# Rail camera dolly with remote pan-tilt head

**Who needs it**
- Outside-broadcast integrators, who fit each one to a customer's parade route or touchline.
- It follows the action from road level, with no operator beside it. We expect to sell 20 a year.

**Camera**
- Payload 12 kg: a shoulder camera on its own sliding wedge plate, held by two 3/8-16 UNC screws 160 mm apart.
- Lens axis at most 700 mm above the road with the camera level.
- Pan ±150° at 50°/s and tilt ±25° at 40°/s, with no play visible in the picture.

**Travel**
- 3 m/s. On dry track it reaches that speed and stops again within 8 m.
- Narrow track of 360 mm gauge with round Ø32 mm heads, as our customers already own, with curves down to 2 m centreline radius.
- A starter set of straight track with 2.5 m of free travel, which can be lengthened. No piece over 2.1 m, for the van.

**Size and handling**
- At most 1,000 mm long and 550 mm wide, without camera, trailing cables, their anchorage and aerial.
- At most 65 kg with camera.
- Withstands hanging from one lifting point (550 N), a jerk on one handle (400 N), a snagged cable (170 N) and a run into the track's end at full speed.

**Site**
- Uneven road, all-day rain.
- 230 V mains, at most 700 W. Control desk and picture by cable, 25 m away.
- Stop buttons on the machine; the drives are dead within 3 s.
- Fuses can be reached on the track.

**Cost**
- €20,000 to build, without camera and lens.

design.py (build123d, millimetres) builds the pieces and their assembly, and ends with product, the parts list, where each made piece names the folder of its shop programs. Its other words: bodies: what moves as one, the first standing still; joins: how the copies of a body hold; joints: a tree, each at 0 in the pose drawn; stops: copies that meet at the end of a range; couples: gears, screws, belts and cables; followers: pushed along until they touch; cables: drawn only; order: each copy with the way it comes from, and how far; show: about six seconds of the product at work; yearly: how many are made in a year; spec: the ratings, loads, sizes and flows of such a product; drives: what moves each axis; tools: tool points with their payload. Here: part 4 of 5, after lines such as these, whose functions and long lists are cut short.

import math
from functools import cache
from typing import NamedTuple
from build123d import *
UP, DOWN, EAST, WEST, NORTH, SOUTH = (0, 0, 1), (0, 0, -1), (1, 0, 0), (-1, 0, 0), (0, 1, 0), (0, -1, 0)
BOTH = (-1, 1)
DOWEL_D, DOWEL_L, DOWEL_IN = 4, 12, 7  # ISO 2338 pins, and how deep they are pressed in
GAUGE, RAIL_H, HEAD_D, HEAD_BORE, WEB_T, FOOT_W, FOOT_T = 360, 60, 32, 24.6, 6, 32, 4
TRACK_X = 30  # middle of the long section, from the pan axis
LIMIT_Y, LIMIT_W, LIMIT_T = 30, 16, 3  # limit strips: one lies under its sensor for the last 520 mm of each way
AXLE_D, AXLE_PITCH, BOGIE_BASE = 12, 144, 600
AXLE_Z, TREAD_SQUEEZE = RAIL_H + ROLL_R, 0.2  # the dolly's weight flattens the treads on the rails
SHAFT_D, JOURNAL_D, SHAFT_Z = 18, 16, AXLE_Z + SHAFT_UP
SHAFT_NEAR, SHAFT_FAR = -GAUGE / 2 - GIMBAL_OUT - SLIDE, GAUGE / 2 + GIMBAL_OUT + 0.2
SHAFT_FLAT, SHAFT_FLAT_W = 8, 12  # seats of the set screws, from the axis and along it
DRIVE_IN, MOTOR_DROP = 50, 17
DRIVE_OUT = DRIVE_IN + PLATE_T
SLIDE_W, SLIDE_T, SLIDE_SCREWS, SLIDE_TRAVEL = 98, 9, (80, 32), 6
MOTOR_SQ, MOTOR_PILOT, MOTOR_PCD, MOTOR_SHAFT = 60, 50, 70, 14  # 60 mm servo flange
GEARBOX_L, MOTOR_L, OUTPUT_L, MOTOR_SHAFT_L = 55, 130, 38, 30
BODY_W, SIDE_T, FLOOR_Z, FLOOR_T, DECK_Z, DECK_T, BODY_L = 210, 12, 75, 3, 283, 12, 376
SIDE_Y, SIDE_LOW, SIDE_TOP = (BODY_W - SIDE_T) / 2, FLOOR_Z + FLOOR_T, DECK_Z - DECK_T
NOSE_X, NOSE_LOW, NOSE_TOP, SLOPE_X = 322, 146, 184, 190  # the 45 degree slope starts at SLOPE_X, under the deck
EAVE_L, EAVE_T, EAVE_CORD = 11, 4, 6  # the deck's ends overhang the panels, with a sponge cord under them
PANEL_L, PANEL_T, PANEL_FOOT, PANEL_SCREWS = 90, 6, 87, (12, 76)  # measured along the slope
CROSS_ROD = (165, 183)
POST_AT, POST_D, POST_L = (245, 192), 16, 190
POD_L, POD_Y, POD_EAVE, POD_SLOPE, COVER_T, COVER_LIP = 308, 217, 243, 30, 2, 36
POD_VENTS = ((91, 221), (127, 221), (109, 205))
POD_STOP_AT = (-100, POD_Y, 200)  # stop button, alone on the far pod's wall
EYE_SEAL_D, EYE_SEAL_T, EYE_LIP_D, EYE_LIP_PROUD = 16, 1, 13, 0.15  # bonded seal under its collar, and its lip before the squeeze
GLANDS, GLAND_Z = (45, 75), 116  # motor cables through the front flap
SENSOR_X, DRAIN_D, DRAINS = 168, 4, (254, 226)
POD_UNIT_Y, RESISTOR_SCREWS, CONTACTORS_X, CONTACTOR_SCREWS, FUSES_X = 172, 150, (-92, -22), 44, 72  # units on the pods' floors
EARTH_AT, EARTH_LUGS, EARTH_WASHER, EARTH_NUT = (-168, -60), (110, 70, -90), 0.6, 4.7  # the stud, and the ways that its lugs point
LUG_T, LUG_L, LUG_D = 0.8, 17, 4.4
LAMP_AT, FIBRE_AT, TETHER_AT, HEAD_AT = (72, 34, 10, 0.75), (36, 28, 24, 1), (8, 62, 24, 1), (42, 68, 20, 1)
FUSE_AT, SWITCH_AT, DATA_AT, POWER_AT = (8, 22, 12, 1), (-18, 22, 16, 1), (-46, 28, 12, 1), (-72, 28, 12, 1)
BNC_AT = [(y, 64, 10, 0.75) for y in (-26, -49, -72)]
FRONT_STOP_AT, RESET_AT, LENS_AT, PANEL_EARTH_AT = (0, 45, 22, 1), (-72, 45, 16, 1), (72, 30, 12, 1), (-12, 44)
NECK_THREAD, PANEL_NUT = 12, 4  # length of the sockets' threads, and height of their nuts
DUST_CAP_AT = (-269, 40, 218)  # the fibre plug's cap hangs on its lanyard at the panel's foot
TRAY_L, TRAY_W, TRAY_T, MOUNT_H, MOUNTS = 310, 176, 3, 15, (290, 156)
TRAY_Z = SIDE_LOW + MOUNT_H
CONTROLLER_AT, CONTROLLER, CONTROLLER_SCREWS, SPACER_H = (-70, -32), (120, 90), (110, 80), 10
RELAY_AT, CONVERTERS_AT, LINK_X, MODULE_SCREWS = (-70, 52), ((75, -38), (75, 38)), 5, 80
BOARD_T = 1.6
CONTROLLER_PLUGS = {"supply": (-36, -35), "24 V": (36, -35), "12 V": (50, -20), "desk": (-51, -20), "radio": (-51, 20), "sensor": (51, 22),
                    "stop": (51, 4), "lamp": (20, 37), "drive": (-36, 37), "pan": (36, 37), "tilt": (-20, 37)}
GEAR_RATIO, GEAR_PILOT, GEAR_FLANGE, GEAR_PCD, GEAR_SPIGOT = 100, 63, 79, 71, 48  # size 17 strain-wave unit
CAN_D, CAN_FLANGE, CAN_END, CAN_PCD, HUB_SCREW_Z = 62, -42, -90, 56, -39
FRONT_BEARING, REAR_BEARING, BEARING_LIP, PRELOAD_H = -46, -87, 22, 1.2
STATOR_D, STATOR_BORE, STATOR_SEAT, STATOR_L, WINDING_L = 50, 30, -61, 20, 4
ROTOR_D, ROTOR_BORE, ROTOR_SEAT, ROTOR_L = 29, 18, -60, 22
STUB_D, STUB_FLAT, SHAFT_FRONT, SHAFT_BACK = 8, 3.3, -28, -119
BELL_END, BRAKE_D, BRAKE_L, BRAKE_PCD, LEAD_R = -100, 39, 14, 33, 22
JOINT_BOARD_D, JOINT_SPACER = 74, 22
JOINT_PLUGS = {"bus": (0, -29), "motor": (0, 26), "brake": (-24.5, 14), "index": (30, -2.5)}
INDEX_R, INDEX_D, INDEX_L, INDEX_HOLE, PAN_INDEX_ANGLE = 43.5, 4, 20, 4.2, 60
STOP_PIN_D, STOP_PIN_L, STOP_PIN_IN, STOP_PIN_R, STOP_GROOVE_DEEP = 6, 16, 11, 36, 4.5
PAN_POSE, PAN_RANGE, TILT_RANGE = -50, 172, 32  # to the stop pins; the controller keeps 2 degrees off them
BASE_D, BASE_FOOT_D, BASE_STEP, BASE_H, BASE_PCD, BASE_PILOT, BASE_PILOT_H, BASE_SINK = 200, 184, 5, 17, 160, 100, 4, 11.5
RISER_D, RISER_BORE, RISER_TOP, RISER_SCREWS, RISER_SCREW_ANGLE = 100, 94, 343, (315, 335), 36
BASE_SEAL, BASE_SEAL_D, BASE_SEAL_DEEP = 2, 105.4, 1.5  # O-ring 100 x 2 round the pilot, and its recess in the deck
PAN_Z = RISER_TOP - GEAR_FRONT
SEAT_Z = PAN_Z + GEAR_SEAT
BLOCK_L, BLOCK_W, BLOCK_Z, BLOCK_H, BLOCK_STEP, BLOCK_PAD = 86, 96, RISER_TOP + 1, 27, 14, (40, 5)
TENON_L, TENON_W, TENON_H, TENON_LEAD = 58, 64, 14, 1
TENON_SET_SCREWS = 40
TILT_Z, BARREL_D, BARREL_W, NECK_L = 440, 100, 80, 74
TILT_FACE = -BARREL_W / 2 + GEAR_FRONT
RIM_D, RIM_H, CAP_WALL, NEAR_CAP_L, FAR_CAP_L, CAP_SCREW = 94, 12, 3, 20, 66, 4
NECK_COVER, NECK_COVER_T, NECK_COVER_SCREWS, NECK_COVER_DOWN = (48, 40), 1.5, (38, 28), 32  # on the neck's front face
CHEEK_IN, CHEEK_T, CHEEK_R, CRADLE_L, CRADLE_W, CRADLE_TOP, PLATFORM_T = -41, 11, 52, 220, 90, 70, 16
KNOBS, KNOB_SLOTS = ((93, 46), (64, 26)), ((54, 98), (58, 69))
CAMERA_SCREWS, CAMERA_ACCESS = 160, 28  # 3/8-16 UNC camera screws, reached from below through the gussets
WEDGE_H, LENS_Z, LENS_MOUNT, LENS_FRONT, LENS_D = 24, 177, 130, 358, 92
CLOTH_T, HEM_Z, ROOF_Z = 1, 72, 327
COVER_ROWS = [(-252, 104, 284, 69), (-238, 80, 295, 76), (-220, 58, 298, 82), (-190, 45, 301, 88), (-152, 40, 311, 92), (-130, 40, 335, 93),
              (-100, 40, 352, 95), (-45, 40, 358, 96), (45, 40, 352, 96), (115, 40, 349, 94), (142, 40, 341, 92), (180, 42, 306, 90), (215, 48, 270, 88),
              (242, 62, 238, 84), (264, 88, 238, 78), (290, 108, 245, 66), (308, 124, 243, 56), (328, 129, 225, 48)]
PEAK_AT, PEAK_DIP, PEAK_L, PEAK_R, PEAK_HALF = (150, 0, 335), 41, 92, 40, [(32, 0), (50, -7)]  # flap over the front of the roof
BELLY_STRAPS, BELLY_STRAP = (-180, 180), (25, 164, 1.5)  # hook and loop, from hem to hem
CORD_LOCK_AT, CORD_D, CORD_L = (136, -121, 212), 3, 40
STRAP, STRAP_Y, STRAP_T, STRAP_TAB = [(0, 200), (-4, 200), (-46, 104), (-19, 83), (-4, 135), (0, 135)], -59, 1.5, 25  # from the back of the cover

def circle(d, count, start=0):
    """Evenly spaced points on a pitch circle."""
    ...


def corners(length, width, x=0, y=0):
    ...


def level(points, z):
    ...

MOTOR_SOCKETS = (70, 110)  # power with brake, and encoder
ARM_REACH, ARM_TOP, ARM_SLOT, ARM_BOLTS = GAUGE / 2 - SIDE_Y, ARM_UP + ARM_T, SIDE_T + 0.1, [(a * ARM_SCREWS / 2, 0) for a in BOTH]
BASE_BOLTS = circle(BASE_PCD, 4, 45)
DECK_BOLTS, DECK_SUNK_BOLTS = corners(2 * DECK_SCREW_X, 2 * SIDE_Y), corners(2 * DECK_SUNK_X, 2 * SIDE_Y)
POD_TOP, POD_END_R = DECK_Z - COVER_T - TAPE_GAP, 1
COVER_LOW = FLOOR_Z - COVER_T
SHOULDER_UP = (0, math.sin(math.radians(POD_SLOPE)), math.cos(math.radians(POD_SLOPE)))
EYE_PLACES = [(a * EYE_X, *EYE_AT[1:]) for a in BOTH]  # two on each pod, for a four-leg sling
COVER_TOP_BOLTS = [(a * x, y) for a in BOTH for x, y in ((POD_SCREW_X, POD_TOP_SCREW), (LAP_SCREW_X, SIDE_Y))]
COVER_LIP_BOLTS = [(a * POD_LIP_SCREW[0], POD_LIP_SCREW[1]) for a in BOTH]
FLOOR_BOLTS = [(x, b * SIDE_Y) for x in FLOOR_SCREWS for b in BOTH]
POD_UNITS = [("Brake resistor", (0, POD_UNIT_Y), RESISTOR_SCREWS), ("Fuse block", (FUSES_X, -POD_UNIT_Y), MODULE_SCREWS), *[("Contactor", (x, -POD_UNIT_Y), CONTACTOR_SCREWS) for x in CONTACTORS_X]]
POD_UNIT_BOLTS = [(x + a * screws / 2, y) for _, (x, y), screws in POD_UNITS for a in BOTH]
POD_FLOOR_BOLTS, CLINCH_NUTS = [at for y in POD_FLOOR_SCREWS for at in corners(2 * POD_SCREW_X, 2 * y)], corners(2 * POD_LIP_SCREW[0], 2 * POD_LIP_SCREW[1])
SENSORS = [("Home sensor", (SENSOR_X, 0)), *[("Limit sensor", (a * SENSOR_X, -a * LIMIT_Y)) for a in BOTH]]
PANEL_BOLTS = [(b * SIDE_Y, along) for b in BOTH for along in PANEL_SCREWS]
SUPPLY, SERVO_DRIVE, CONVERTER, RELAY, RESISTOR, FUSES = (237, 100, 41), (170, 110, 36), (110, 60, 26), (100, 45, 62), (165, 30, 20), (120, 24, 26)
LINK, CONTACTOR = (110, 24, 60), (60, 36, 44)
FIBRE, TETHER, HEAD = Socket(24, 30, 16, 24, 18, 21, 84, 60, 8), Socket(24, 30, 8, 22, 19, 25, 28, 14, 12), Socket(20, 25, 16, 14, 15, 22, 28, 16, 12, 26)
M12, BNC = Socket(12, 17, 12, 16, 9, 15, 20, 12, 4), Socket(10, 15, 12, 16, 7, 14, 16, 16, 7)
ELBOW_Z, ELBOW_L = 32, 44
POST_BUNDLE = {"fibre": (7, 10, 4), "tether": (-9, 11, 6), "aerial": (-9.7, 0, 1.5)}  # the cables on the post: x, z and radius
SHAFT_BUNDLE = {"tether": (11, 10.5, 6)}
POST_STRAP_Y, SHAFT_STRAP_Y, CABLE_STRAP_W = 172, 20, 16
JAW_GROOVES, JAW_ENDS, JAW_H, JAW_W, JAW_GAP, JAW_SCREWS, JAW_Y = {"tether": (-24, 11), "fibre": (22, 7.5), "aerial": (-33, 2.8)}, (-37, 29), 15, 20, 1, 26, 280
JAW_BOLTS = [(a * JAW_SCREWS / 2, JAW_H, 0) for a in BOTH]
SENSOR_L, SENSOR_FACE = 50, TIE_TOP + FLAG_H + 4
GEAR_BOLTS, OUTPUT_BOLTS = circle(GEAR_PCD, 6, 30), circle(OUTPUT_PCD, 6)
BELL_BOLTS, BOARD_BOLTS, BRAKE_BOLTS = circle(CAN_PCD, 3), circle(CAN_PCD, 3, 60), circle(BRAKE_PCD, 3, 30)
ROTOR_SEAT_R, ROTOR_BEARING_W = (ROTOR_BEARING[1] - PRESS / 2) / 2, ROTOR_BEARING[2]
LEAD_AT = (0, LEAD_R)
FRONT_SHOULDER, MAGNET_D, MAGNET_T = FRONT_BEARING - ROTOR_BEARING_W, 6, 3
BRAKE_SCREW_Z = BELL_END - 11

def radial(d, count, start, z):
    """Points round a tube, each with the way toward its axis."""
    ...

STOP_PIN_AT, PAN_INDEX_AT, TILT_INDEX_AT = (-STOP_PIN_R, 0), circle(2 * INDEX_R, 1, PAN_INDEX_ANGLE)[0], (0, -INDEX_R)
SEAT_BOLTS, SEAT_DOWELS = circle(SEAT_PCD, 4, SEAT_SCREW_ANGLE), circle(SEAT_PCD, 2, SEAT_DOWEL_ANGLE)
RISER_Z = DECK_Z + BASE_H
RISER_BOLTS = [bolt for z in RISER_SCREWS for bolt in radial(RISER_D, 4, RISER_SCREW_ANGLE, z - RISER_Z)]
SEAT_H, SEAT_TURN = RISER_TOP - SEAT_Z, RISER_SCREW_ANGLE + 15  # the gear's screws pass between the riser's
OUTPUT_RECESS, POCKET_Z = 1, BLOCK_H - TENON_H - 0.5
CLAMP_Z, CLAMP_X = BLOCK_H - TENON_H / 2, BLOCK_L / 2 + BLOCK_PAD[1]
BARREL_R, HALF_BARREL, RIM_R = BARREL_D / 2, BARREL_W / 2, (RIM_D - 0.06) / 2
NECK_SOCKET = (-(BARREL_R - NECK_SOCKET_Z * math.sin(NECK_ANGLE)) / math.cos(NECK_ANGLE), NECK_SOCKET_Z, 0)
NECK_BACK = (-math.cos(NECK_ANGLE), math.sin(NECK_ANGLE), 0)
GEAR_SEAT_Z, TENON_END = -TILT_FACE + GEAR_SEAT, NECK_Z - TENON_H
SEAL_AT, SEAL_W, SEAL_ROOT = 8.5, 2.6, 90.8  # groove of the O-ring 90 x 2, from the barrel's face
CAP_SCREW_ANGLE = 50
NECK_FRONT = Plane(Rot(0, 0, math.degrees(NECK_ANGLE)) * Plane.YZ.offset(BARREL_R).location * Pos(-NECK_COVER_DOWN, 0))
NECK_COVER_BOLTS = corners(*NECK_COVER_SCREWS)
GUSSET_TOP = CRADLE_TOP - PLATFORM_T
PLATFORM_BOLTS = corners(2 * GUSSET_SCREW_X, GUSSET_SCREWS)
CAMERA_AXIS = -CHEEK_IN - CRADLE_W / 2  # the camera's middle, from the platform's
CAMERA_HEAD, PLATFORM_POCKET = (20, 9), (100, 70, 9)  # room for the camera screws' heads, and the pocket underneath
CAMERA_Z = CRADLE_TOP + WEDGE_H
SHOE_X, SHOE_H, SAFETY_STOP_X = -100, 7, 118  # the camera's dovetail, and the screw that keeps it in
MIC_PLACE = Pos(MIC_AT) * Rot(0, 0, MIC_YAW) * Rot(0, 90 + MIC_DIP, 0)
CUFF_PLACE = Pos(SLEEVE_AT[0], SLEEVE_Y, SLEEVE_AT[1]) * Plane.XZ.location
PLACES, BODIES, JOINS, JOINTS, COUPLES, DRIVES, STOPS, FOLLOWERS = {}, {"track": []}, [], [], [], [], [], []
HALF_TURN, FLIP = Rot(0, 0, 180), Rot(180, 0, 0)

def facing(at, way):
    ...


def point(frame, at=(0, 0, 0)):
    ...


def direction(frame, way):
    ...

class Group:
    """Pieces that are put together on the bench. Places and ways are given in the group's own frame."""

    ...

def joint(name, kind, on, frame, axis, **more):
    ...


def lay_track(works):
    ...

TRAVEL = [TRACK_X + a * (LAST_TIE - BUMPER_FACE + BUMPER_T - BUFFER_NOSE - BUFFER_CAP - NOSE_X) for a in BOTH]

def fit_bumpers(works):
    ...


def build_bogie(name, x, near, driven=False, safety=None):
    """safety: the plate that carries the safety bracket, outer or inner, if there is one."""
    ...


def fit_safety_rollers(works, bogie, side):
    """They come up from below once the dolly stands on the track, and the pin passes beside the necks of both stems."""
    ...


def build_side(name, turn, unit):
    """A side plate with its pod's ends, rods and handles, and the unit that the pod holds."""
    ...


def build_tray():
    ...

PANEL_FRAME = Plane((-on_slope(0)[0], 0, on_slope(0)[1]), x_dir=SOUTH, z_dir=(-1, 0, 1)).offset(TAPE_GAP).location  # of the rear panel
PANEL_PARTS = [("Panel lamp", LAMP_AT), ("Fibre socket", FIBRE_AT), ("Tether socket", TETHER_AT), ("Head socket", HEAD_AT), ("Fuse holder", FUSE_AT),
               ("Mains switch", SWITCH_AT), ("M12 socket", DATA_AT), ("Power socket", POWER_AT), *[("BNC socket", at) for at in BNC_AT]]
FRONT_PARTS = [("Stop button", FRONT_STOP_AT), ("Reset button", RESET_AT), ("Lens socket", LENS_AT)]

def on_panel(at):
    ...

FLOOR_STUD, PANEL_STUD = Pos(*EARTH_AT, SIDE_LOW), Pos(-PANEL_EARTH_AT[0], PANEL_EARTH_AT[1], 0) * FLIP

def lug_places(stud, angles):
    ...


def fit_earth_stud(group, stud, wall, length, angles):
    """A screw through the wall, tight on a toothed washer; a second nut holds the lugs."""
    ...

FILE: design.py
def build_chassis():
    chassis = Group("chassis", "chassis")
    floor = chassis.put("Floor")
    for at in CLINCH_NUTS:
        chassis.fix("Clinch nut", Pos(*at, SIDE_LOW), UP, floor, "press")
    chassis.step([chassis.place(piece, Pos(*at, SIDE_LOW)) for piece, at, _ in POD_UNITS], UP)
    chassis.screws("Button", 4, 8, level(POD_UNIT_BOLTS, FLOOR_Z), DOWN)
    fit_earth_stud(chassis, FLOOR_STUD, FLOOR_T, 16, EARTH_LUGS)
    for piece, at in SENSORS:
        chassis.put(piece, Pos(*at, SENSOR_FACE), DOWN)
        chassis.put("Sensor nut", Pos(*at, SIDE_LOW), UP, 25)
        chassis.put("Sensor nut", Pos(*at, FLOOR_Z) * FLIP, DOWN, 35)
    for y in GLANDS:
        chassis.put("Cable gland", facing((BODY_L / 2, y, GLAND_Z), EAST), EAST)
        chassis.put("Gland nut", facing((BODY_L / 2 - FLOOR_T, y, GLAND_Z), WEST), WEST, 12)
    chassis.take(build_tray(), UP, 150)
    chassis.screws("Button", 4, 8, level(corners(*MOUNTS), FLOOR_Z), DOWN)
    # A bead of polyurethane sealant shuts the fixed seams: floor and flaps to side plates and pod ends, and these to the deck.
    for name, turn, unit in (("near side", HALF_TURN, "Supply"), ("far side", Location(), "Servo drive")):
        chassis.take(build_side(name, turn, unit), UP, 220)
    chassis.bonding_screws(5, 12, level(FLOOR_BOLTS, FLOOR_Z), DOWN)
    chassis.bonding_screws(4, 12, level(POD_FLOOR_BOLTS, FLOOR_Z), DOWN)
    chassis.step([chassis.place("Cross rod", facing((a * CROSS_ROD[0], SIDE_T - BODY_W / 2, CROSS_ROD[1]), NORTH)) for a in BOTH], UP, 110)
    for b in BOTH:
        chassis.screws("Button", 5, 20, [(a * CROSS_ROD[0], b * BODY_W / 2, CROSS_ROD[1]) for a in BOTH], (0, b, 0))
    chassis.step([chassis.place("Cross shaft", Pos(a * BOGIE_BASE / 2, 0, SHAFT_Z) * Rot(-90, 0, -90)) for a in BOTH], NORTH, 340)
    chassis.screws("Set", 6, 12, level(corners(BOGIE_BASE, 2 * SIDE_Y), SHAFT_Z + SHAFT_FLAT + 12), UP)
    post = chassis.put("Cable post", facing((-POST_AT[0], BODY_W / 2, POST_AT[1]), NORTH), NORTH)
    chassis.screws("Cap", 8, 25, [(-POST_AT[0], BODY_W / 2 - SIDE_T, POST_AT[1])], SOUTH)
    chassis.put("Whip aerial", Plane((-POST_AT[0], BODY_W / 2 + POST_L, POST_AT[1]), x_dir=UP, z_dir=NORTH).location, NORTH)
    for piece, at, to in (("Cable strap", (-POST_AT[0], POST_STRAP_Y, POST_AT[1]), post), ("Shaft strap", (-BOGIE_BASE / 2, SHAFT_STRAP_Y, SHAFT_Z), "Cross shaft-1")):
        JOINS.append([chassis.put(piece, Pos(at) * Plane.XZ.location, in_place="tied"), to, "tie"])
    deck = Group("deck", "chassis", Pos(0, 0, SIDE_TOP))
    plate = deck.put("Deck")
    for a in BOTH:
        deck.fix("Eave cord", facing((a * (BODY_L / 2 + EAVE_CORD / 3), -BODY_W / 2, DECK_T - EAVE_T - EAVE_CORD / 3), NORTH), (a, 0, -1), plate, "glue")
    chassis.take(deck, UP)
    chassis.bonding_screws(5, 25, level(DECK_BOLTS, DECK_Z), UP)
    chassis.screws("Countersunk", 4, 20, level(DECK_SUNK_BOLTS, POD_TOP - 0.1), UP)
    chassis.put("Base seal", Pos(0, 0, DECK_Z - BASE_SEAL_DEEP + BASE_SEAL / 2), UP)
    # The pan board is plugged in before the riser is lowered; the open front then gives a hand room to stow its leads' loop.
    chassis.take(build_riser(), UP, 120)
    chassis.screws("Cap", 10, 16, level(BASE_BOLTS, DECK_Z + BASE_H - BASE_SINK), UP)
    fit_panels(chassis)
    fit_pod_covers(chassis, plate)
    return chassis


def fit_panels(chassis):
    """Each is laid on its slope and pushed up under the deck's eave. Sockets, buttons and lamp have their own face seals, IP65."""
    for piece, turn, parts in (("Connector panel", Location(), PANEL_PARTS), ("Front panel", HALF_TURN, FRONT_PARTS)):
        plate = Group(piece.lower(), "chassis", turn * PANEL_FRAME)
        plate.fix("Panel tape", Location(), DOWN, plate.put(piece), "glue")
        if parts is PANEL_PARTS:
            fit_earth_stud(plate, PANEL_STUD, PANEL_T, 20, [0])
        plate.step([plate.place(name, on_panel(at)) for name, at in parts], UP)
        plate.step([plate.place(f"Panel nut M{at[2]}", on_panel(at) * Pos(0, 0, -PANEL_T - PANEL_NUT)) for _, at in parts], DOWN)
        chassis.take(plate, path=[direction(turn, (-6, 0, 0)), direction(plate.frame, (0, 0, 60))])
        chassis.bonding_screws(4, 16, level(PANEL_BOLTS, PANEL_T), UP, plate.frame)


def fit_pod_covers(chassis, deck):
    """They come off on the track, for the fuses and the drive: their lower screws lie outside the rails."""
    for piece, turn in (("Pod cover", HALF_TURN), ("Far pod cover", Location())):
        chassis.fix("Pod tape", turn, direction(turn, NORTH), deck, "glue")
        cover = Group(piece.lower(), "chassis", turn)
        sheet = cover.put(piece)
        if turn is HALF_TURN:
            x, z = ((min(v) + max(v)) / 2 for v in zip(*POD_VENTS))
            cover.fix("Vent membrane", Pos(-x, POD_Y - COVER_T, z) * Plane.XZ.location, SOUTH, sheet, "glue")
        else:
            cover.put("Stop button", facing(POD_STOP_AT, NORTH), NORTH)
            cover.put("Panel nut M22", facing(POD_STOP_AT, NORTH) * Pos(0, 0, -COVER_T - PANEL_NUT), SOUTH)
        chassis.take(cover, direction(turn, NORTH), 130)
        for at in EYE_PLACES:
            eye = turn * Plane(at, x_dir=EAST, z_dir=SHOULDER_UP).location
            chassis.put("Eye seal", eye, direction(eye, UP), 20)
            # Each ring is turned toward the middle, where the sling pulls
            chassis.put("Eye bolt", eye * Pos(0, 0, EYE_SEAL_T) * Rot(0, 0, math.copysign(30, at[0])), direction(eye, UP))
        chassis.screws("Button", 4, 10, level(COVER_TOP_BOLTS, DECK_Z), UP, turn)
        chassis.bonding_screws(4, 10, level(COVER_LIP_BOLTS, COVER_LOW), DOWN, turn)


def fit_joint_module(housing, name, frame, output_turn, moves, speed):
    """Builds the motor and its gear, screws them into the housing, and adds the driver board."""
    turning = name + " rotor"
    module = Group(name + " module", housing.body, housing.frame * frame)
    rings = (("Rotor bearing outer", housing.body), ("Rotor bearing inner", turning))
    can = module.put("Motor can")
    front = module.unit(rings, Pos(0, 0, FRONT_SHOULDER), DOWN)
    stator = module.put("Stator", way=DOWN)
    spindle = Group(turning, turning, module.frame)
    shaft, rotor = spindle.put("Rotor shaft"), spindle.put("Rotor", way=DOWN)
    magnet = spindle.put("Sensor magnet", Pos(0, 0, SHAFT_BACK - 0.5), DOWN)
    rear = spindle.unit(rings, Pos(0, 0, REAR_BEARING - ROTOR_BEARING_W), DOWN)
    module.take(spindle, DOWN, 90)
    back = Group(name + " end bell", housing.body, module.frame)
    bell = back.put("End bell")
    back.put("Wave spring", way=UP)
    module.take(back, DOWN)
    module.screws("Cap", 3, 16, level(BELL_BOLTS, BELL_END), DOWN)
    module.unit((("Brake", None), ("Brake disc", turning)), Location(), DOWN)
    module.screws("Cap", 3, 20, level(BRAKE_BOLTS, BELL_END - BRAKE_L), DOWN)
    module.screws("Set", 3, 4, [(STUB_FLAT + 4, 0, BRAKE_SCREW_Z)], EAST, body=turning)
    _, output, generator = module.step([module.place("Gear case", Location()), module.place("Gear output", Rot(0, 0, output_turn), moves), module.place("Wave generator", Location(), turning)], UP)
    module.screws("Set", 4, 5, [(STUB_FLAT + 5, 0, HUB_SCREW_Z)], EAST, body=turning)
    JOINS.extend([[stator, can, "glue"], [rotor, shaft, "glue"], [magnet, shaft, "glue"], [front[1], shaft, "press"], [rear[1], shaft, "press"], [front[0], can, "press"], [rear[0], bell, "glue"]])
    back_way = direction(frame, DOWN)
    housing.take(module, back_way, 110)
    housing.screws("Cap", 4, 25, level(GEAR_BOLTS, CAN_FLANGE), DOWN, frame)
    housing.step([housing.place("Joint spacer", frame * Pos(x, y, BELL_END) * FLIP) for x, y in BOARD_BOLTS], back_way)
    housing.put("Joint board", frame * Pos(0, 0, BELL_END - JOINT_SPACER - BOARD_T), back_way)
    housing.screws("Button", 3, 6, level(BOARD_BOLTS, BELL_END - JOINT_SPACER - BOARD_T), DOWN, frame)
    joint(turning, "hinge", housing.body, module.frame * Pos(0, 0, ROTOR_SEAT), UP)
    COUPLES.append({"follows": turning, "drive": name, "ratio": -GEAR_RATIO, "between": [generator, output], "unit": True})
    # 0.45 N m through the gear at 70% give 31 N m; the board limits the peak to 3 A.
    DRIVES.append({"joint": name, "by": [stator, rotor], "rated": 30, "peak": 50, "speed": speed, "brake": True})


PAN_FRAME = Pos(0, 0, PAN_Z) * Rot(0, 0, SEAT_TURN)
HEAD_FRAME = Pos(0, 0, TILT_Z) * Rot(0, 0, PAN_POSE)
TILT_FRAME = HEAD_FRAME * Plane.XZ.location
BLOCK_FRAME = Pos(0, 0, BLOCK_Z) * Rot(0, 0, PAN_POSE)


def fit_index_and_stop(group, name, holder, face, index_at, output, ends):
    """The Hall switch and the stop pin, in the face of the holder that looks at the joint's output."""
    group.fix("Index sensor", Pos(*index_at, face - INDEX_L), UP, holder, "glue")
    pin = group.fix("Stop pin", Pos(*STOP_PIN_AT, face - STOP_PIN_IN), UP, holder, "press")
    STOPS.extend({"joint": name, "at": end, "between": [output, pin]} for end in ends)


def with_index_magnet(piece, body, frame, at):
    group = Group(piece.lower(), body, frame)
    group.fix("Index magnet", Pos(at), DOWN, group.put(piece), "glue")
    return group


def build_riser():
    """Gear, seat and mounting plate are screwed face to face, on flange sealant. The riser tube is a sleeve round them."""
    riser, ends = Group("riser", "chassis"), [a * PAN_RANGE - PAN_POSE for a in BOTH]
    seat = riser.put("Gear seat", Pos(0, 0, SEAT_Z))
    for at in SEAT_DOWELS:
        riser.fix("Dowel", Pos(*at, SEAT_Z + DOWEL_IN - DOWEL_L), DOWN, seat, "press")
    joint("pan", "hinge", "chassis", PAN_FRAME, UP, moves="head", range=ends)
    fit_index_and_stop(riser, "pan", seat, RISER_TOP, PAN_INDEX_AT, "Clamp block-1", ends)
    fit_joint_module(riser, "pan", PAN_FRAME, PAN_POSE - SEAT_TURN, "head", 60)
    riser.put("Riser", Pos(0, 0, RISER_Z), UP)
    riser.put("Mounting plate", Pos(0, 0, DECK_Z), DOWN, 110)
    riser.screws("Cap", 4, 50, level(SEAT_BOLTS, DECK_Z - BASE_PILOT_H), DOWN)
    for at, way in RISER_BOLTS:
        riser.screws("Button", 5, 10, [at], tuple(-v for v in way), Pos(0, 0, RISER_Z))
    riser.take(with_index_magnet("Clamp block", "head", BLOCK_FRAME, PAN_INDEX_AT), UP)
    riser.screws("Cap", 5, 16, level(OUTPUT_BOLTS, POCKET_Z - 5.5), UP, BLOCK_FRAME, "head")
    return riser


def build_head():
    head, ends = Group("head", "head", TILT_FRAME), [-TILT_RANGE, TILT_RANGE]
    housing = head.put("Tilt housing")
    # Looking back and down, the hood would reach the fibre plug: the controller keeps that corner of the two ranges out.
    joint("tilt", "hinge", "head", TILT_FRAME * Pos(0, 0, -TILT_FACE), UP, moves="cradle", range=ends)
    fit_index_and_stop(head, "tilt", housing, HALF_BARREL, TILT_INDEX_AT, "Cheek-1", ends)
    fit_joint_module(head, "tilt", Pos(0, 0, -TILT_FACE), 0, "cradle", 45)
    head.put("Head socket", facing(NECK_SOCKET, NECK_BACK), NECK_BACK)
    head.fix("Neck plug", facing((0, TENON_END, 0), NORTH), SOUTH, housing, "press")
    head.put("Neck cover", NECK_FRONT.location, tuple(NECK_FRONT.z_dir))  # on flange sealant
    head.screws("Button", 3, 6, level(NECK_COVER_BOLTS, NECK_COVER_T), UP, NECK_FRONT.location)
    head.put("Cap seal", Pos(0, 0, -HALF_BARREL - SEAL_AT), in_place="opened")
    cheek = Pos(0, 0, -CHEEK_IN)
    head.take(with_index_magnet("Cheek", "cradle", TILT_FRAME * cheek, TILT_INDEX_AT), UP)
    head.screws("Cap", 5, 20, level(OUTPUT_BOLTS, CHEEK_T), UP, cheek, "cradle")
    for piece, at, start, body in (("Motor cap", Pos(0, 0, -HALF_BARREL) * FLIP, -CAP_SCREW_ANGLE, "head"), ("Output cap", cheek * Pos(0, 0, CHEEK_T), CAP_SCREW_ANGLE, "cradle")):
        head.put(piece, at, direction(at, UP), body=body)
        for seat, way in radial(BARREL_D, 3, start, CAP_SCREW):
            head.screws("Button", 3, 6, [seat], tuple(-v for v in way), at, body)
    cradle = Group("camera platform", "cradle", HEAD_FRAME)
    platform = Pos(0, -CAMERA_AXIS, GUSSET_TOP)
    cradle.put("Platform", platform)
    cradle.step([cradle.place("Gusset", Pos(0, -CAMERA_AXIS) * turn * Plane.XZ.location) for turn in (Location(), HALF_TURN)], DOWN)
    cradle.screws("Cap", 6, 20, level(PLATFORM_BOLTS, PLATFORM_T - 7), UP, platform)
    cradle.put("Wedge plate", way=UP)
    cradle.step([cradle.place("Camera screw", Pos(a * CAMERA_SCREWS / 2, 0, GUSSET_TOP + CAMERA_HEAD[1]) * FLIP) for a in BOTH], DOWN, 80)
    head.take(cradle, NORTH, 80)
    head.step([head.place("Star knob", cheek * Pos(a * x, y, CHEEK_T) * Rot(0, 0, 18 + x), "cradle") for x, y in KNOBS for a in BOTH], UP)
    return head


def fit_camera(works):
    camera = Group("camera", "cradle", HEAD_FRAME)
    body = camera.put("Camera")
    lens = camera.put("Lens", Plane.YZ.offset(LENS_MOUNT).location * Pos(0, LENS_Z), EAST)
    hood = camera.put("Lens hood", Plane.YZ.offset(LENS_FRONT).location * Pos(0, LENS_Z), EAST)
    works.take(camera, path=[direction(HEAD_FRAME, (240, 0, 0)), [0, 0, 60]])
    works.screws("Cap", 6, 20, [(SAFETY_STOP_X, 0, CRADLE_TOP)], DOWN, HEAD_FRAME, "cradle")
    # The cover's panels are cut flat with a seam allowance and sewn on the bench. They are drawn as they drape, without the allowances
    back = COVER_ROWS[0][0]
    near, far = (works.put(piece, HEAD_FRAME, direction(HEAD_FRAME, way), 130, "cradle") for piece, way in (("Near cover", SOUTH), ("Far cover", NORTH)))
    roof = works.put("Cover roof", HEAD_FRAME, UP, body="cradle")
    flap, sleeve_cuff = (works.put(piece, HEAD_FRAME * at, direction(HEAD_FRAME, SOUTH), body="cradle") for piece, at in (("Storm flap", Location()), ("Sleeve cuff", CUFF_PLACE)))
    lock = works.put("Cord lock", HEAD_FRAME * Pos(CORD_LOCK_AT) * Plane.YZ.location, DOWN, 50, "cradle")
    fastener = works.put("Zip", HEAD_FRAME, direction(HEAD_FRAME, SOUTH), body="cradle")
    peak = works.put("Cover peak", HEAD_FRAME * Pos(PEAK_AT) * Rot(0, PEAK_DIP, 0), UP, body="cradle")
    for x in BELLY_STRAPS:
        belly = works.put("Belly strap", HEAD_FRAME * Pos(x, 0, HEM_Z), DOWN, 20, "cradle")
        JOINS.extend([belly, side, "sew"] for side in (near, far))
    rear = works.put("Cover back", HEAD_FRAME * Plane.YZ.offset(back - CLOTH_T).location, direction(HEAD_FRAME, WEST), body="cradle")
    strap = works.put("Cover strap", HEAD_FRAME * Pos(back - CLOTH_T, STRAP_Y), direction(HEAD_FRAME, WEST), body="cradle")
    cuff = works.put("Cuff strap", HEAD_FRAME * Plane.YZ.offset(COVER_ROWS[-1][0]).location * Pos(0, LENS_Z), body="cradle", in_place="tied")
    microphone = works.put("Microphone", HEAD_FRAME * MIC_PLACE, direction(HEAD_FRAME * MIC_PLACE, UP), 120, "cradle")
    # The wedge's lever, the B4 mount's ring and the clamps of hood and microphone belong to those units
    JOINS.extend([[body, "Wedge plate-1", "clamp"], [lens, body, "clamp"], [hood, lens, "clamp"], [microphone, body, "clamp"],
                  [lock, sleeve_cuff, "linked"],  # its spring pinches the drawcord
                  [roof, near, "sew"], [roof, far, "sew"], [flap, near, "sew"], [sleeve_cuff, near, "sew"], [fastener, near, "sew"], [peak, roof, "sew"],
                  [near, far, "sew"], [rear, near, "sew"], [rear, far, "sew"], [strap, rear, "sew"], [cuff, near, "sew"], [cuff, far, "sew"], [cuff, lens, "tie"]])


NECK_PLUG = TILT_FRAME * facing(NECK_SOCKET, NECK_BACK)
PLUGS = [("Fibre plug", FIBRE_AT, "Fibre socket-1"), ("Tether plug", TETHER_AT, "Tether socket-1"), ("Angled plug", HEAD_AT, "Head socket-1"),
         ("M12 plug", DATA_AT, "M12 socket-1"), ("Power plug", POWER_AT, "Power socket-1"), ("BNC plug", BNC_AT[0], "BNC socket-1"), ("BNC plug", BNC_AT[1], "BNC socket-2")]


def build_all():
    works = Group("works", "track")
    lay_track(works)
    # The dolly lifts off only once its safety rollers are unpinned
    JOINTS.append({"name": "travel", "type": "slide", "on": "track", "moves": "chassis", "at": [0, 0, RAIL_H], "axis": list(EAST), "range": TRAVEL, "lifts_off": True})
    dolly = build_chassis()
    bogies = [build_bogie("near rear bogie", -BOGIE_BASE / 2, True, safety="inner"), build_bogie("near front bogie", BOGIE_BASE / 2, True),
              build_bogie("far rear bogie", -BOGIE_BASE / 2, False), build_bogie("drive bogie", BOGIE_BASE / 2, False, True, "outer")]
    # The cross shafts' journals get a film of light machine oil, here and whenever the track is laid; none may reach the treads.
    for bogie in bogies:
        x, y, _ = bogie.frame.position
        outward, end = (SOUTH, SHAFT_NEAR) if y < 0 else (NORTH, SHAFT_FAR)
        dolly.take(bogie, outward, 300)
        dolly.put("Shaft washer", facing((x, end, SHAFT_Z), outward), outward)
        dolly.screws("Button", 6, 12, [(x, end + 1.6 * outward[1], SHAFT_Z)], outward)
    arm = Group("torque arm", "chassis", Pos(BOGIE_BASE / 2, SIDE_Y, NOSE_TOP))
    arm.fix("Arm bush", Pos(0, ARM_REACH, ARM_TOP) * FLIP, UP, arm.put("Torque arm"), "press")
    dolly.take(arm, UP)
    dolly.screws("Cap", 5, 35, level(ARM_BOLTS, ARM_TOP), UP, arm.frame)
    jaws = Pos(-POST_AT[0], JAW_Y, POST_AT[1]) * Plane.XZ.location
    for turn, way in ((Location(), UP), (FLIP, DOWN)):
        dolly.put("Cable jaw", jaws * turn, way)
    dolly.screws("Cap", 5, 35, JAW_BOLTS, NORTH, jaws)
    dolly.step([dolly.place("Jaw nut", jaws * FLIP * facing(at, NORTH)) for at in JAW_BOLTS], DOWN, 20)
    works.take(dolly, UP, 120)
    fit_safety_rollers(works, bogies[0], 1)
    fit_safety_rollers(works, bogies[3], -1)
    fit_bumpers(works)
    works.take(build_head(), UP)
    works.screws("Button", 6, 30, [(CLAMP_X, 0, CLAMP_Z)], EAST, BLOCK_FRAME, "head")
    works.screws("Button", 6, 25, [(-BLOCK_L / 2, 0, CLAMP_Z)], WEST, BLOCK_FRAME, "head")
    works.screws("Set", 4, 12, [(a * TENON_SET_SCREWS / 2, 0.05 - TENON_W / 2 - 12, CLAMP_Z) for a in BOTH], SOUTH, BLOCK_FRAME, "head")
    # Each plug is keyed, and locks by its own ring, latch or bayonet
    for piece, at, seat in PLUGS:
        JOINS.append([works.put(piece, PANEL_FRAME * on_panel(at), direction(PANEL_FRAME, UP), body="chassis"), seat, "press"])
    JOINS.append([works.put("Head plug", NECK_PLUG, direction(NECK_PLUG, UP), body="head"), "Head socket-2", "press"])
    JOINS.append([works.put("Lens plug", HALF_TURN * PANEL_FRAME * on_panel(LENS_AT), direction(HALF_TURN * PANEL_FRAME, UP), body="chassis"), "Lens socket-1", "press"])
    works.put("Dust cap", Pos(DUST_CAP_AT), SOUTH, 20, "chassis")
    fit_camera(works)
    return works.steps


ORDER = build_all()

# ---------------------------------------------------------------- Wiring
# Mains, 230 V 3.6 A, from a feed with a 30 mA residual-current breaker: tether inlet, fuse, two-pole switch, supply.
# Earth: inlet, floor stud, then supply and rear panel. From the floor, toothed washers and bare threads carry it to side plates, pod ends
# and, by the clinch nuts, pod covers; and from these to deck, panels, handles and eye brackets.
# 48 V 15.7 A from the supply: to two contactors in series, and by three fuses and one lead of four cores to the controller board:
# 3 A for the board itself, and 3 A and 5 A that it passes on to the 24 V and 12 V converters. The board has no fuses.
# 48 V drives, after the contactors, each by its fuse: servo drive (15 A), pan board (3 A) and, by the head cable, tilt board (3 A).
# 24 V 2.5 A from its converter: safety relay, contactor coils, travel brake, the servo drive's logic and encoder, home and limit sensors.
# 12 V 8 A from its converter: fibre converter, and camera by the black cable beside the red one. The camera feeds the lens. A stop leaves it on.
# Stop: both buttons and the desk's lie in the relay's two channels. Its instant contacts open the controller's stop input and the servo
# drive's quick stop, and all axes brake. After 2 s its delayed contacts drop the drive's STO, the travel brake and both contactors, whose
# mirror contacts lie in the loop of the reset button.
# Travel motor and its brake: servo drive, power cable. Its encoder: servo drive, encoder cable. Braking: chopper into the resistor.
# Limit sensors: straight to the servo drive's limit inputs. Home sensor: controller, which takes out the wheels' slip at each flag.
# Pan and tilt motors, brakes, angle sensors and index sensors: each on its own joint board. Both axes home on their index after a power cut.
# CAN joins controller, servo drive and joint boards; the controller stops all three if it loses the desk, and shows its state on the red lamp.
# Desk: RS-485 and stop loop by the tether, or radio by the whip.
# Video (red cable), camera data (blue) and lens control (thin black): by their sockets to the fibre converter, and from it by two fibres.
# A supply lead is drawn as one cable with its return

BLACK_SHEATH, GREY_SHEATH, RED, BLUE, BROWN, EARTH, YELLOW = "black rubber", "grey plastic", "#b8322f plastic", "#3f8fd8 plastic", "#6b4226 plastic", "#7fae2e plastic", "yellow plastic"
OUT = Vector(direction(PANEL_FRAME, UP))


def run(d, path, body="chassis", frame=Location()):
    """A cable's way along straight lines, with a bend of a little over three diameters at each corner."""
    path = [Vector(point(frame, tuple(at))) for at in path]
    ways = [(b - a).normalized() for a, b in zip(path, path[1:])]
    stations = [(path[0], ways[0])]
    for at, a, b in zip(path[1:-1], ways, ways[1:]):
        reach = 3.6 * d * math.tan(math.radians(a.get_angle(b)) / 2)
        stations += [(at - a * reach, a), (at + b * reach, b)]
    stations.append((path[-1], ways[-1]))
    return [[body, [round(v, 2) for v in at], [round(v, 4) for v in way]] for at, way in stations]


def hang(path, body="chassis", frame=Location()):
    """A cable's way through places (point, direction)."""
    return [[body, point(frame, tuple(at)), direction(frame, tuple(Vector(way).normalized()))] for at, way in path]


def wire(d, finish, *path):
    return {"d": d, "finish": finish, "through": run(d, path)}


def cable(d, finish, *parts):
    return {"d": d, "finish": finish, "through": [station for part in parts for station in part]}


def panel_point(at, height, aside=0):
    return Vector(point(PANEL_FRAME * on_panel(at), (aside, 0, height)))


def behind(at, depth, straight, aside=0):
    """The end of a socket behind the panel, and the corner to which its lead runs straight."""
    return panel_point(at, -depth, aside), panel_point(at, -depth - straight, aside)


def at_front(points):
    """The same points at the front panel."""
    return [Vector(-at.X, -at.Y, at.Z) for at in points]


def on_controller(name, height):
    x, y = (a + b for a, b in zip(CONTROLLER_AT, CONTROLLER_PLUGS[name]))
    return (x, y, height), (x, y, TRAY_Z + TRAY_T + SPACER_H + BOARD_T)


def on_unit(x, y, top, height):
    return (x, y, height), (x, y, top)


def from_pod(x, unit, height):
    """From a terminal on the near pod's floor, over the supply and through the side plate's window."""
    return (x, -POD_UNIT_Y, SIDE_LOW + unit[2] + 8), (x, -POD_UNIT_Y, height), (x, -72, height)


def in_pod(x, unit, height):
    return on_unit(x, -POD_UNIT_Y, SIDE_LOW + unit[2] + 8, height)


def on_relay(x, height):
    return on_unit(x, RELAY_Y, RELAY_TOP, height)


def on_link(y, height):
    return on_unit(LINK_X, y, TRAY_Z + TRAY_T + LINK[2] + 8, height)


def on_drive(x, y):
    """Through the far side plate's window, from y, to the servo drive's terminals."""
    return (x, y, TERMINAL_Z), (x, DRIVE_Y, TERMINAL_Z)


def to_pan(aside):
    """A service loop in the front of the bay, which lets the riser be lifted 200 mm, and then the pan board's plug."""
    x, y, z = PAN_PLUG
    top = z + 14 + aside
    return (140 + aside, -40, 246 + aside), (140 + aside, 30, 246 + aside), (96 - aside, 30, 246 + aside), (90 - aside, -30, 244 + aside), (50, -30, top), (x + aside / 2, y + aside / 2, top), (x + aside / 2, y + aside / 2, z)


def on_lug(place):
    """The corner from which a lead runs into a ring terminal, and the terminal's end."""
    return [tuple(point(place, (x, 0, LUG_T))) for x in (LUG_L + 9.5, LUG_L)]


def up_from_lug(place, height):
    corner, end = on_lug(place)
    return (*corner[:2], height), corner, end


def on_post(name):
    """Through the strap, then through the jaws."""
    (x, z, _), (groove, _) = POST_BUNDLE[name], JAW_GROOVES[name]
    return [*[((x - POST_AT[0], POST_STRAP_Y + a * (CABLE_STRAP_W / 2 + 1), POST_AT[1] + z), NORTH) for a in BOTH],
            *[((groove - POST_AT[0], JAW_Y + a * (JAW_W / 2 + 1), POST_AT[1]), NORTH) for a in BOTH]]


def on_shaft():
    x, z, _ = SHAFT_BUNDLE["tether"]
    return [((x - BOGIE_BASE / 2, SHAFT_STRAP_Y + a * CABLE_STRAP_W / 2, SHAFT_Z + z), NORTH) for a in BOTH]


def motor_lead(d, x, y, turns, middle, socket):
    """From the servo drive through a gland, then in an S that opens as the bogie swivels."""
    out, back = turns
    stations = run(d, [(x, DRIVE_Y, TERMINAL_Z), (x, y, TERMINAL_Z), (140, y, 175), (144, y, GLAND_Z), (out, y, GLAND_Z), (out, *middle), (back, *middle), (back, *socket[1:]), socket])
    return cable(d, BLACK_SHEATH, stations[:-5], [["drive bogie", *station[1:]] for station in stations[-5:]])


def module_leads(body, frame):
    board, (bx, by) = BELL_END - JOINT_SPACER, JOINT_PLUGS["brake"]
    share = BRAKE_D / 2 / math.hypot(bx, by)
    phases = [((LEAD_AT[0] + x, LEAD_AT[1] + y), (JOINT_PLUGS["motor"][0] + 2.5 * k, JOINT_PLUGS["motor"][1])) for k, (x, y) in zip((1, 0, -1), circle(2, 3, -30))]
    return [*[cable(1.5, finish, hang([((*at, STATOR_SEAT - STATOR_L - WINDING_L), DOWN), ((*at, BELL_END - 1), DOWN), ((*pin, board), DOWN)], body, frame))
              for finish, (at, pin) in zip((BROWN, BLACK_SHEATH, GREY_SHEATH), phases)],
            cable(2, RED, run(2, [(bx * share, by * share, BELL_END - 5), (bx, by, BELL_END - 5), (bx, by, board)], body, frame))]


RELAY_TOP, CONVERTER_TOP, CONVERTER_X = TRAY_Z + TRAY_T + RELAY[2] + 8, TRAY_Z + TRAY_T + CONVERTER[2] + 8, CONVERTERS_AT[0][0] + 6 - CONVERTER[0] / 2
SUPPLY_Y, DRIVE_Y, TERMINAL_Z, RELAY_Y = -BODY_W / 2 - 22, BODY_W / 2 + 18, 220, RELAY_AT[1]
PAN_PLUG = point(PAN_FRAME, (*JOINT_PLUGS["bus"], BELL_END - JOINT_SPACER))
TILT_MODULE = TILT_FRAME * Pos(0, 0, -TILT_FACE)

MOTOR_PLUGS = [(BOGIE_BASE / 2 - 12, GAUGE / 2 - DRIVE_OUT - SLIDE_T - GEARBOX_L - z, AXLE_Z - MOTOR_DROP + MOTOR_SQ / 2 + 7) for z in MOTOR_SOCKETS]
PAN_INDEX_PLUG, TILT_BOARD_Z = point(PAN_FRAME, (*JOINT_PLUGS["index"], BELL_END - JOINT_SPACER)), BELL_END - JOINT_SPACER - TILT_FACE
GRIP_Y, GRIP_LOW = -46, LENS_Z - 43  # the underside of the lens's servo grip
POST_END, SENSOR_TOP = BODY_W / 2 + POST_L, SENSOR_FACE + SENSOR_L
FLOOR_LUGS, PANEL_LUG = lug_places(FLOOR_STUD, EARTH_LUGS), on_lug(PANEL_FRAME * lug_places(PANEL_STUD, [0])[0])

CABLES = [
    # Mains and earth
    wire(2.5, BROWN, *behind(TETHER_AT, TETHER.depth, 26), *behind(FUSE_AT, 34, 14, -2)[::-1]),
    wire(2.5, BROWN, *behind(FUSE_AT, 34, 12, 2), *behind(SWITCH_AT, 30, 16, -3)[::-1]),
    wire(2.5, BLUE, *behind(TETHER_AT, TETHER.depth, 20, 5), *behind(SWITCH_AT, 30, 12, 0)[::-1]),
    wire(5, BLACK_SHEATH, *behind(SWITCH_AT, 30, 22, 4), (-150, -40, 226), (-80, -62, TERMINAL_Z), (-80, SUPPLY_Y, TERMINAL_Z)),
    wire(2.5, EARTH, *behind(TETHER_AT, TETHER.depth, 40, -5), (-146, -10, 190), (-150, -20, 160), *up_from_lug(FLOOR_LUGS[0], 130)),
    wire(2.5, EARTH, *up_from_lug(FLOOR_LUGS[2], 140)[::-1], (-140, -80, 170), (-100, -80, 206), (-88, -82, TERMINAL_Z), (-88, SUPPLY_Y, TERMINAL_Z)),
    wire(2.5, EARTH, *PANEL_LUG[::-1], Vector(PANEL_LUG[0]) - OUT * 30, (-142, -36, 200), (-144, -36, 160), *up_from_lug(FLOOR_LUGS[1], 130)),
    # 48 V
    wire(6, RED, (-86, SUPPLY_Y - 16, 212), *in_pod(-86, CONTACTOR, 212)),
    wire(6, RED, *in_pod(-72, CONTACTOR, 156)[::-1], *in_pod(-26, CONTACTOR, 156)),
    wire(6, RED, *in_pod(-6, CONTACTOR, 156)[::-1], *in_pod(40, FUSES, 156)),
    wire(6, RED, *from_pod(54, FUSES, 232), (62, -40, 212), (62, 16, 206), *on_drive(42, 72)),
    wire(4, RED, (84, SUPPLY_Y - 16, 212), *in_pod(84, FUSES, 212)),
    wire(4, RED, *from_pod(96, FUSES, 230), (60, -76, 188), *on_controller("supply", 178)),
    wire(3, RED, *on_controller("24 V", 150)[::-1], (12, -67, 150), *on_unit(CONVERTER_X, -54, CONVERTER_TOP, 150)),
    wire(3, RED, *on_controller("12 V", 172)[::-1], (CONVERTER_X, -52, 172), *on_unit(CONVERTER_X, 20, CONVERTER_TOP, 160)),
    # 24 V and 12 V
    wire(3, BLUE, *on_unit(CONVERTER_X + 4, -22, CONVERTER_TOP, 176)[::-1], (CONVERTER_X + 12, 60, 176), *on_relay(-29, 180)),
    wire(3, BLUE, *on_unit(CONVERTER_X + 4, -32, CONVERTER_TOP, 156)[::-1], (70, 60, 166), *on_drive(20, 80)),
    wire(4, BLACK_SHEATH, *behind(POWER_AT, M12.depth, 34), (-165, -62, 204), (-70, -62, 210), (CONVERTER_X, -56, 208), *on_unit(CONVERTER_X, 52, CONVERTER_TOP, 204)),
    wire(2.5, BLACK_SHEATH, *on_unit(CONVERTER_X, 42, CONVERTER_TOP, 184)[::-1], *on_link(44, 184)),
    # Stop circuit: buttons, desk and reset; controller; servo drive's quick stop, STO and brake supply; coils and mirror contacts
    wire(4, GREY_SHEATH, Vector(POD_STOP_AT) - Vector(0, 28, 0), (-100, 168, 200), (-104, 148, 230), *on_relay(-111, 230)),
    wire(4, GREY_SHEATH, *at_front(behind(FRONT_STOP_AT, 28, 18)), (100, 37, 198), (0, 68, 196), *on_relay(-38, 196)),
    wire(3, GREY_SHEATH, *behind(TETHER_AT, TETHER.depth, 14, -8), *on_relay(-103, 216)),
    wire(3, GREY_SHEATH, *at_front(behind(RESET_AT, 30, 14)), (150, 60, 206), (80, 62, 192), (0, 74, 190), *on_relay(-48, 190)),
    wire(3, GREY_SHEATH, *on_relay(-56, 180)[::-1], (-56, -14, 180), *on_controller("stop", 176)),
    wire(5, GREY_SHEATH, *on_relay(-66, TERMINAL_Z)[::-1], (-66, DRIVE_Y, TERMINAL_Z)),
    wire(3, GREY_SHEATH, *from_pod(-106, CONTACTOR, 240), *on_relay(-94, 240)),
    wire(3, GREY_SHEATH, *from_pod(-16, CONTACTOR, 240), (-60, -40, 240), *on_relay(-78, 240)),
    # Track sensors and lamp
    wire(3, GREY_SHEATH, (SENSOR_X, 0, SENSOR_TOP), (SENSOR_X, 0, 144), (40, -2, 170), *on_controller("sensor", 170)),
    wire(3, GREY_SHEATH, (SENSOR_X, -LIMIT_Y, SENSOR_TOP), (SENSOR_X, -LIMIT_Y, 156), (100, 10, 178), (34, 50, 212), *on_drive(31, 80)),
    wire(3, GREY_SHEATH, (-SENSOR_X, LIMIT_Y, SENSOR_TOP), (-SENSOR_X, LIMIT_Y, 140), (-130, 84, 170), (-50, 82, 196), *on_drive(-40, 86)),
    wire(2, GREY_SHEATH, *behind(LAMP_AT, 18, 16), (-120, 30, 204), *on_controller("lamp", 190)),
    # Data and video
    wire(3, GREY_SHEATH, *behind(TETHER_AT, TETHER.depth, 32, -2.6), *on_controller("desk", 196)),
    wire(3, GREY_SHEATH, *on_controller("drive", 226)[::-1], (-86, 40, 226), *on_drive(-76, 84)),
    wire(3, GREY_SHEATH, *behind(BNC_AT[1], BNC.depth, 24), *on_controller("radio", 222)),
    wire(3, BLUE, *behind(DATA_AT, M12.depth, 26), (-150, -46, 192), (-100, -44, 192), *on_link(-44, 192)),
    wire(3, BLACK_SHEATH, *behind(BNC_AT[2], BNC.depth, 46), (-110, -44, 206), *on_link(-32, 200)),
    wire(3, RED, *behind(BNC_AT[0], BNC.depth, 44), (-110, -22, 204), *on_link(-20, 196)),
    wire(3, GREY_SHEATH, *at_front(behind(LENS_AT, M12.depth, 24)), (140, -56, 198), *on_link(10, 190)),
    wire(3, YELLOW, *behind(FIBRE_AT, FIBRE.depth, 16), (-150, 34, 198), *on_link(28, 196)),
    # Travel motor
    wire(4, GREY_SHEATH, (0, DRIVE_Y + 16, TERMINAL_Z), (0, POD_UNIT_Y, TERMINAL_Z), (0, POD_UNIT_Y, SIDE_LOW + RESISTOR[2] + 6)),
    motor_lead(7, 72, GLANDS[1], (264, 210), (30, 91), MOTOR_PLUGS[0]), motor_lead(5, 56, GLANDS[0], (252, 204), (-6, 88), MOTOR_PLUGS[1]),
    # Pan and tilt
    wire(3, RED, *from_pod(108, FUSES, 238), *to_pan(0)),
    wire(3, GREY_SHEATH, *on_controller("pan", 184)[::-1], (50, -14, 184), (124, -72, 214), *to_pan(4)),
    wire(3, RED, *behind(HEAD_AT, HEAD.depth, 14, -3), (-120, 20, 250), (-60, -60, 250), *from_pod(68, FUSES, 242)[::-1]),
    wire(3, GREY_SHEATH, *behind(HEAD_AT, HEAD.depth, 18, 3), *on_controller("tilt", 232)),
    wire(2, GREY_SHEATH, (*PAN_INDEX_AT, RISER_TOP - INDEX_L), (*PAN_INDEX_AT, 250), (*PAN_INDEX_PLUG[:2], PAN_INDEX_PLUG[2] + 10), PAN_INDEX_PLUG),
    cable(2, GREY_SHEATH, run(2, [(*TILT_INDEX_AT, HALF_BARREL - INDEX_L), (*TILT_INDEX_AT, 0), (8, -35, -10), (25, -26, -34), (36, -4, -60),
                                  (*JOINT_PLUGS["index"], -72), (*JOINT_PLUGS["index"], TILT_BOARD_Z)], "head", TILT_FRAME)),
    *module_leads("chassis", PAN_FRAME), *module_leads("head", TILT_MODULE),
    cable(4, GREY_SHEATH, run(4, [Vector(NECK_SOCKET) - Vector(NECK_BACK) * HEAD.depth, Vector(NECK_SOCKET) - Vector(NECK_BACK) * 34, (0, -35.5, -14), (0, -35.5, -60),
                                  (*JOINT_PLUGS["bus"], -72), (*JOINT_PLUGS["bus"], TILT_BOARD_Z)], "head", TILT_FRAME)),
    # Outside: head cable, then the camera's video, data and power. Each lies in a loop on the deck that is long enough for the whole pan.
    cable(HEAD.cable_d, BLACK_SHEATH, hang([((0, 0, HEAD.reach), UP)], "head", NECK_PLUG),
          hang([((-108, 148, 326), (0.1, 0.6, -0.8)), ((-40, 160, 308), (1, -0.4, 0)), ((60, 100, 308), (1, -0.2, -0.1)), ((128, 128, 296), (0, 1, -0.1)), ((70, 160, 290), WEST),
                ((-120, 136, 290), (-1, -0.1, 0)), ((-186, 130, 289), (-1, -0.1, -0.1)), (panel_point(HEAD_AT, ELBOW_Z, -ELBOW_L), SOUTH)])),
    cable(BNC.cable_d, RED, hang([((126, 50, CAMERA_Z), DOWN)], "cradle", HEAD_FRAME),
          hang([((180, -104, 318), (0.3, -0.3, -0.9)), ((158, -146, 292), (-0.85, -0.5, 0)), ((90, -150, 298), (-1, 0.15, 0)), ((-90, -116, 297), (-1, 0.3, 0)),
                ((-220, -72, 306), (-1, 0.2, 0.2)), ((-256, -44, 310), (0, 1, -0.2)), (panel_point(BNC_AT[0], BNC.reach), -OUT)])),
    cable(M12.cable_d, BLUE, hang([((58, 54, CAMERA_Z), DOWN)], "cradle", HEAD_FRAME),
          hang([((140, -40, 304), (0.7, -0.4, -0.5)), ((150, -120, 304), (-0.6, -0.8, 0)), ((60, -140, 306), WEST), ((-90, -112, 306), (-1, 0.3, 0)), ((-200, -66, 298), (-1, 0.2, -0.1)),
                ((-278, -62, 284), (-0.5, 0.6, -0.6)), (panel_point(DATA_AT, M12.reach), -OUT)])),
    cable(5, BLACK_SHEATH, hang([((122, 56, CAMERA_Z), DOWN)], "cradle", HEAD_FRAME),
          hang([((182, -97, 316), (0.3, -0.3, -0.9)), ((158, -138, 290), (-0.85, -0.5, 0)), ((90, -143, 296), (-1, 0.15, 0)), ((-90, -109, 290), (-1, 0.2, -0.04)),
                ((-200, -92, 287), (-1, 0, -0.1)), ((-276, -92, 282), (-0.7, 0.5, -0.3)), (panel_point(POWER_AT, M12.reach), -OUT)])),
    # Lens: its lead from the camera, and its control cable, 1 m long, which doubles back to the front panel and needs 0.7 m at the ends of the pan
    cable(4, BLACK_SHEATH, run(4, [(156, GRIP_Y, GRIP_LOW), (156, GRIP_Y, 110), (LENS_MOUNT, GRIP_Y, 110)], "cradle", HEAD_FRAME)),
    cable(M12.cable_d, BLACK_SHEATH, hang([((240, GRIP_Y, GRIP_LOW), DOWN), ((243, GRIP_Y, 67), (-0.1, 0, -1))], "cradle", HEAD_FRAME),
          hang([((156, -56, -30), (-1, 0, -0.3)), ((45, -56, -66), (-1, 0, -0.5))], "head", HEAD_FRAME),
          hang([((-50, -44, 350), (-0.8, 0.3, -0.5)), ((-106, -60, 324), (-0.8, -0.4, -0.4)), ((-146, -110, 308), (0, -1, -0.3)), ((-86, -132, 286), EAST), ((60, -118, 286), (1, 0.1, 0)),
                ((190, -108, 287), EAST), ((280, -96, 284), (0.7, 0.6, -0.3)), at_front([panel_point(LENS_AT, M12.reach), -OUT])])),
    # Outside: fibre, tether and aerial lead, anchored on the post. Fibre and tether are the ends of 30 m that the dolly drags over the road
    cable(FIBRE.cable_d, BLACK_SHEATH, hang([(panel_point(FIBRE_AT, FIBRE.reach), OUT), ((-326, 46, 402), (1, 0.2, 0.35)), ((-256, 56, 368), (0.7, 0, -0.7)), ((-208, 92, 304), (0.1, 0.5, -0.9)),
                                             *on_post("fibre"), ((-218, 335, 146), DOWN), ((-215, 335, 70), DOWN), ((-140, 335, 4), EAST)]),
          hang([((TRACK_X + 900, 335, 4), EAST)], "track")),
    cable(TETHER.cable_d, BLACK_SHEATH, hang([(panel_point(TETHER_AT, TETHER.reach), OUT), ((-264, -40, 322), (0.1, -1, -0.1)), ((-228, -130, 260), (0.35, -0.35, -0.85)), ((-208, -128, 172), (0, 0.1, -1)),
                                              ((-216, -84, 128), (-0.3, 1, 0)), *on_shaft(), ((-278, 96, 198), (0.3, 1, 0.3)), *on_post("tether"),
                                              ((-278, 352, 134), DOWN), ((-270, 352, 80), (0.2, 0, -1)), ((-170, 352, 6), EAST)]), hang([((TRACK_X + 900, 352, 6), EAST)], "track")),
    cable(3, BLACK_SHEATH, hang([(panel_point(BNC_AT[1], BNC.reach), OUT), ((-266, -20, 290), (-0.3, 1, -0.4)), ((-296, 60, 226), (0, 1, -0.6)), ((-282, 126, 188), (0.6, 1, -0.1)),
                                 *on_post("aerial"), ((-POST_AT[0] - 22, POST_END + 10, POST_AT[1] + 20), EAST), ((-POST_AT[0], POST_END + 6, POST_AT[1] + 7), DOWN)])),
    cable(1, "stainless steel", hang([(panel_point(FIBRE_AT, 60, -FIBRE.plug_d / 2), (0, 1, -1)), (DUST_CAP_AT, DOWN)])),
]

# ---------------------------------------------------------------- Parts list

ALU, SHEET, EXTRUDED, STAINLESS = "aluminium 6061-T6", "aluminium 5052-H32", "aluminium 6063-T6", "stainless steel 303"
BLACK, POWDER, BRIGHT, CLOTH = "#1d1e21 anodised aluminium", "#222326 paint", "stainless steel", "#33363b fabric"
MADE = {
    "Long rail": (EXTRUDED, BLACK), "Short rail": (EXTRUDED, BLACK), "Tie": (EXTRUDED, BLACK), "Joint cone": (STAINLESS, BRIGHT),
    "Home flag": ("free-cutting steel 11SMnPb30", "zinc steel"), "Bumper bracket": ("structural steel S355", POWDER),
    "Wheel hub": (ALU, BLACK), "Drive hub": (ALU, BLACK), "Tread": ("TPU", "#c8601a plastic"), "Axle": (STAINLESS, BRIGHT), "Drive axle": (STAINLESS, BRIGHT),
    "Bearing spacer": (ALU, "aluminium"), "Pulley spacer": (ALU, "aluminium"), "Axle cap": (ALU, BLACK), "Bogie plate": (ALU, BLACK), "Motor plate": (ALU, BLACK),
    "Upper bridge": (ALU, BLACK), "Lower bridge": (ALU, BLACK), "Upper drive bridge": (ALU, BLACK), "Lower drive bridge": (ALU, BLACK),
    "Gimbal block": (STAINLESS, BRIGHT), "Cross shaft": ("hardened shaft steel", "chrome"), "Safety bracket": (ALU, BLACK), "Safety stem": (STAINLESS, BRIGHT),
    "Safety roller": ("acetal (POM)", "black plastic"), "Wheel pulley": (ALU, "aluminium"), "Motor slide": (ALU, BLACK), "Belt guard": (SHEET, POWDER),
    "Side plate": (ALU, BLACK), "Deck": (ALU, BLACK), "Pod end": (ALU, BLACK), "Pod rod": (ALU, "aluminium"), "Cross rod": (ALU, "aluminium"), "Cable post": (ALU, BLACK),
    "Pod cover": (SHEET, POWDER), "Floor": (SHEET, POWDER), "Connector panel": (ALU, BLACK), "Front panel": (ALU, BLACK), "Tray": (SHEET, "aluminium"),
    "Controller board": ("FR4", "green plastic"), "Joint board": ("FR4", "green plastic"), "Motor can": (ALU, "aluminium"), "End bell": (ALU, "aluminium"),
    "Rotor shaft": (STAINLESS, BRIGHT), "Mounting plate": (ALU, BLACK), "Riser": (ALU, BLACK), "Gear seat": (ALU, BLACK), "Clamp block": (ALU, BLACK),
    "Tilt housing": (ALU, BLACK), "Output cap": (ALU, BLACK), "Motor cap": (ALU, BLACK), "Cheek": (ALU, BLACK), "Gusset": (ALU, BLACK), "Platform": (ALU, BLACK),
    "Near cover": ("fabric", CLOTH), "Far cover": ("fabric", CLOTH), "Cover back": ("fabric", CLOTH), "Cover strap": ("fabric", CLOTH),
    "Cover roof": ("fabric", CLOTH), "Storm flap": ("fabric", CLOTH), "Belt shield": (SHEET, POWDER), "Eye bracket": (ALU, BLACK),
    "Limit strip": ("mild steel S235", "zinc steel"), "Drive gimbal block": (STAINLESS, BRIGHT), "Torque arm": (ALU, BLACK), "Far pod cover": (SHEET, POWDER),
    "Cable jaw": ("acetal (POM)", "black plastic"), "Neck cover": (SHEET, POWDER), "Cover peak": ("fabric", CLOTH),
}


def female(table):
    return [{"male": False, "d": h.d, "pitch": h.pitch, "from": list(at), "to": list(Vector(at) + Vector(h.way) * h.depth)} for h in table for at in h.at]


def male(d, pitch, start, end):
    return [{"male": True, "d": d, "pitch": pitch, "from": [0, 0, start], "to": [0, 0, end]}]


def bought(name, material, finish, grams, threads=None, **more):
    return {"bought": name, "material": material, "finish": finish, "grams": grams, **({"threads": threads} if threads else {}), **more}


GEARBOX = "planetary gearbox 3:1, 60 mm flange, with input clamp"
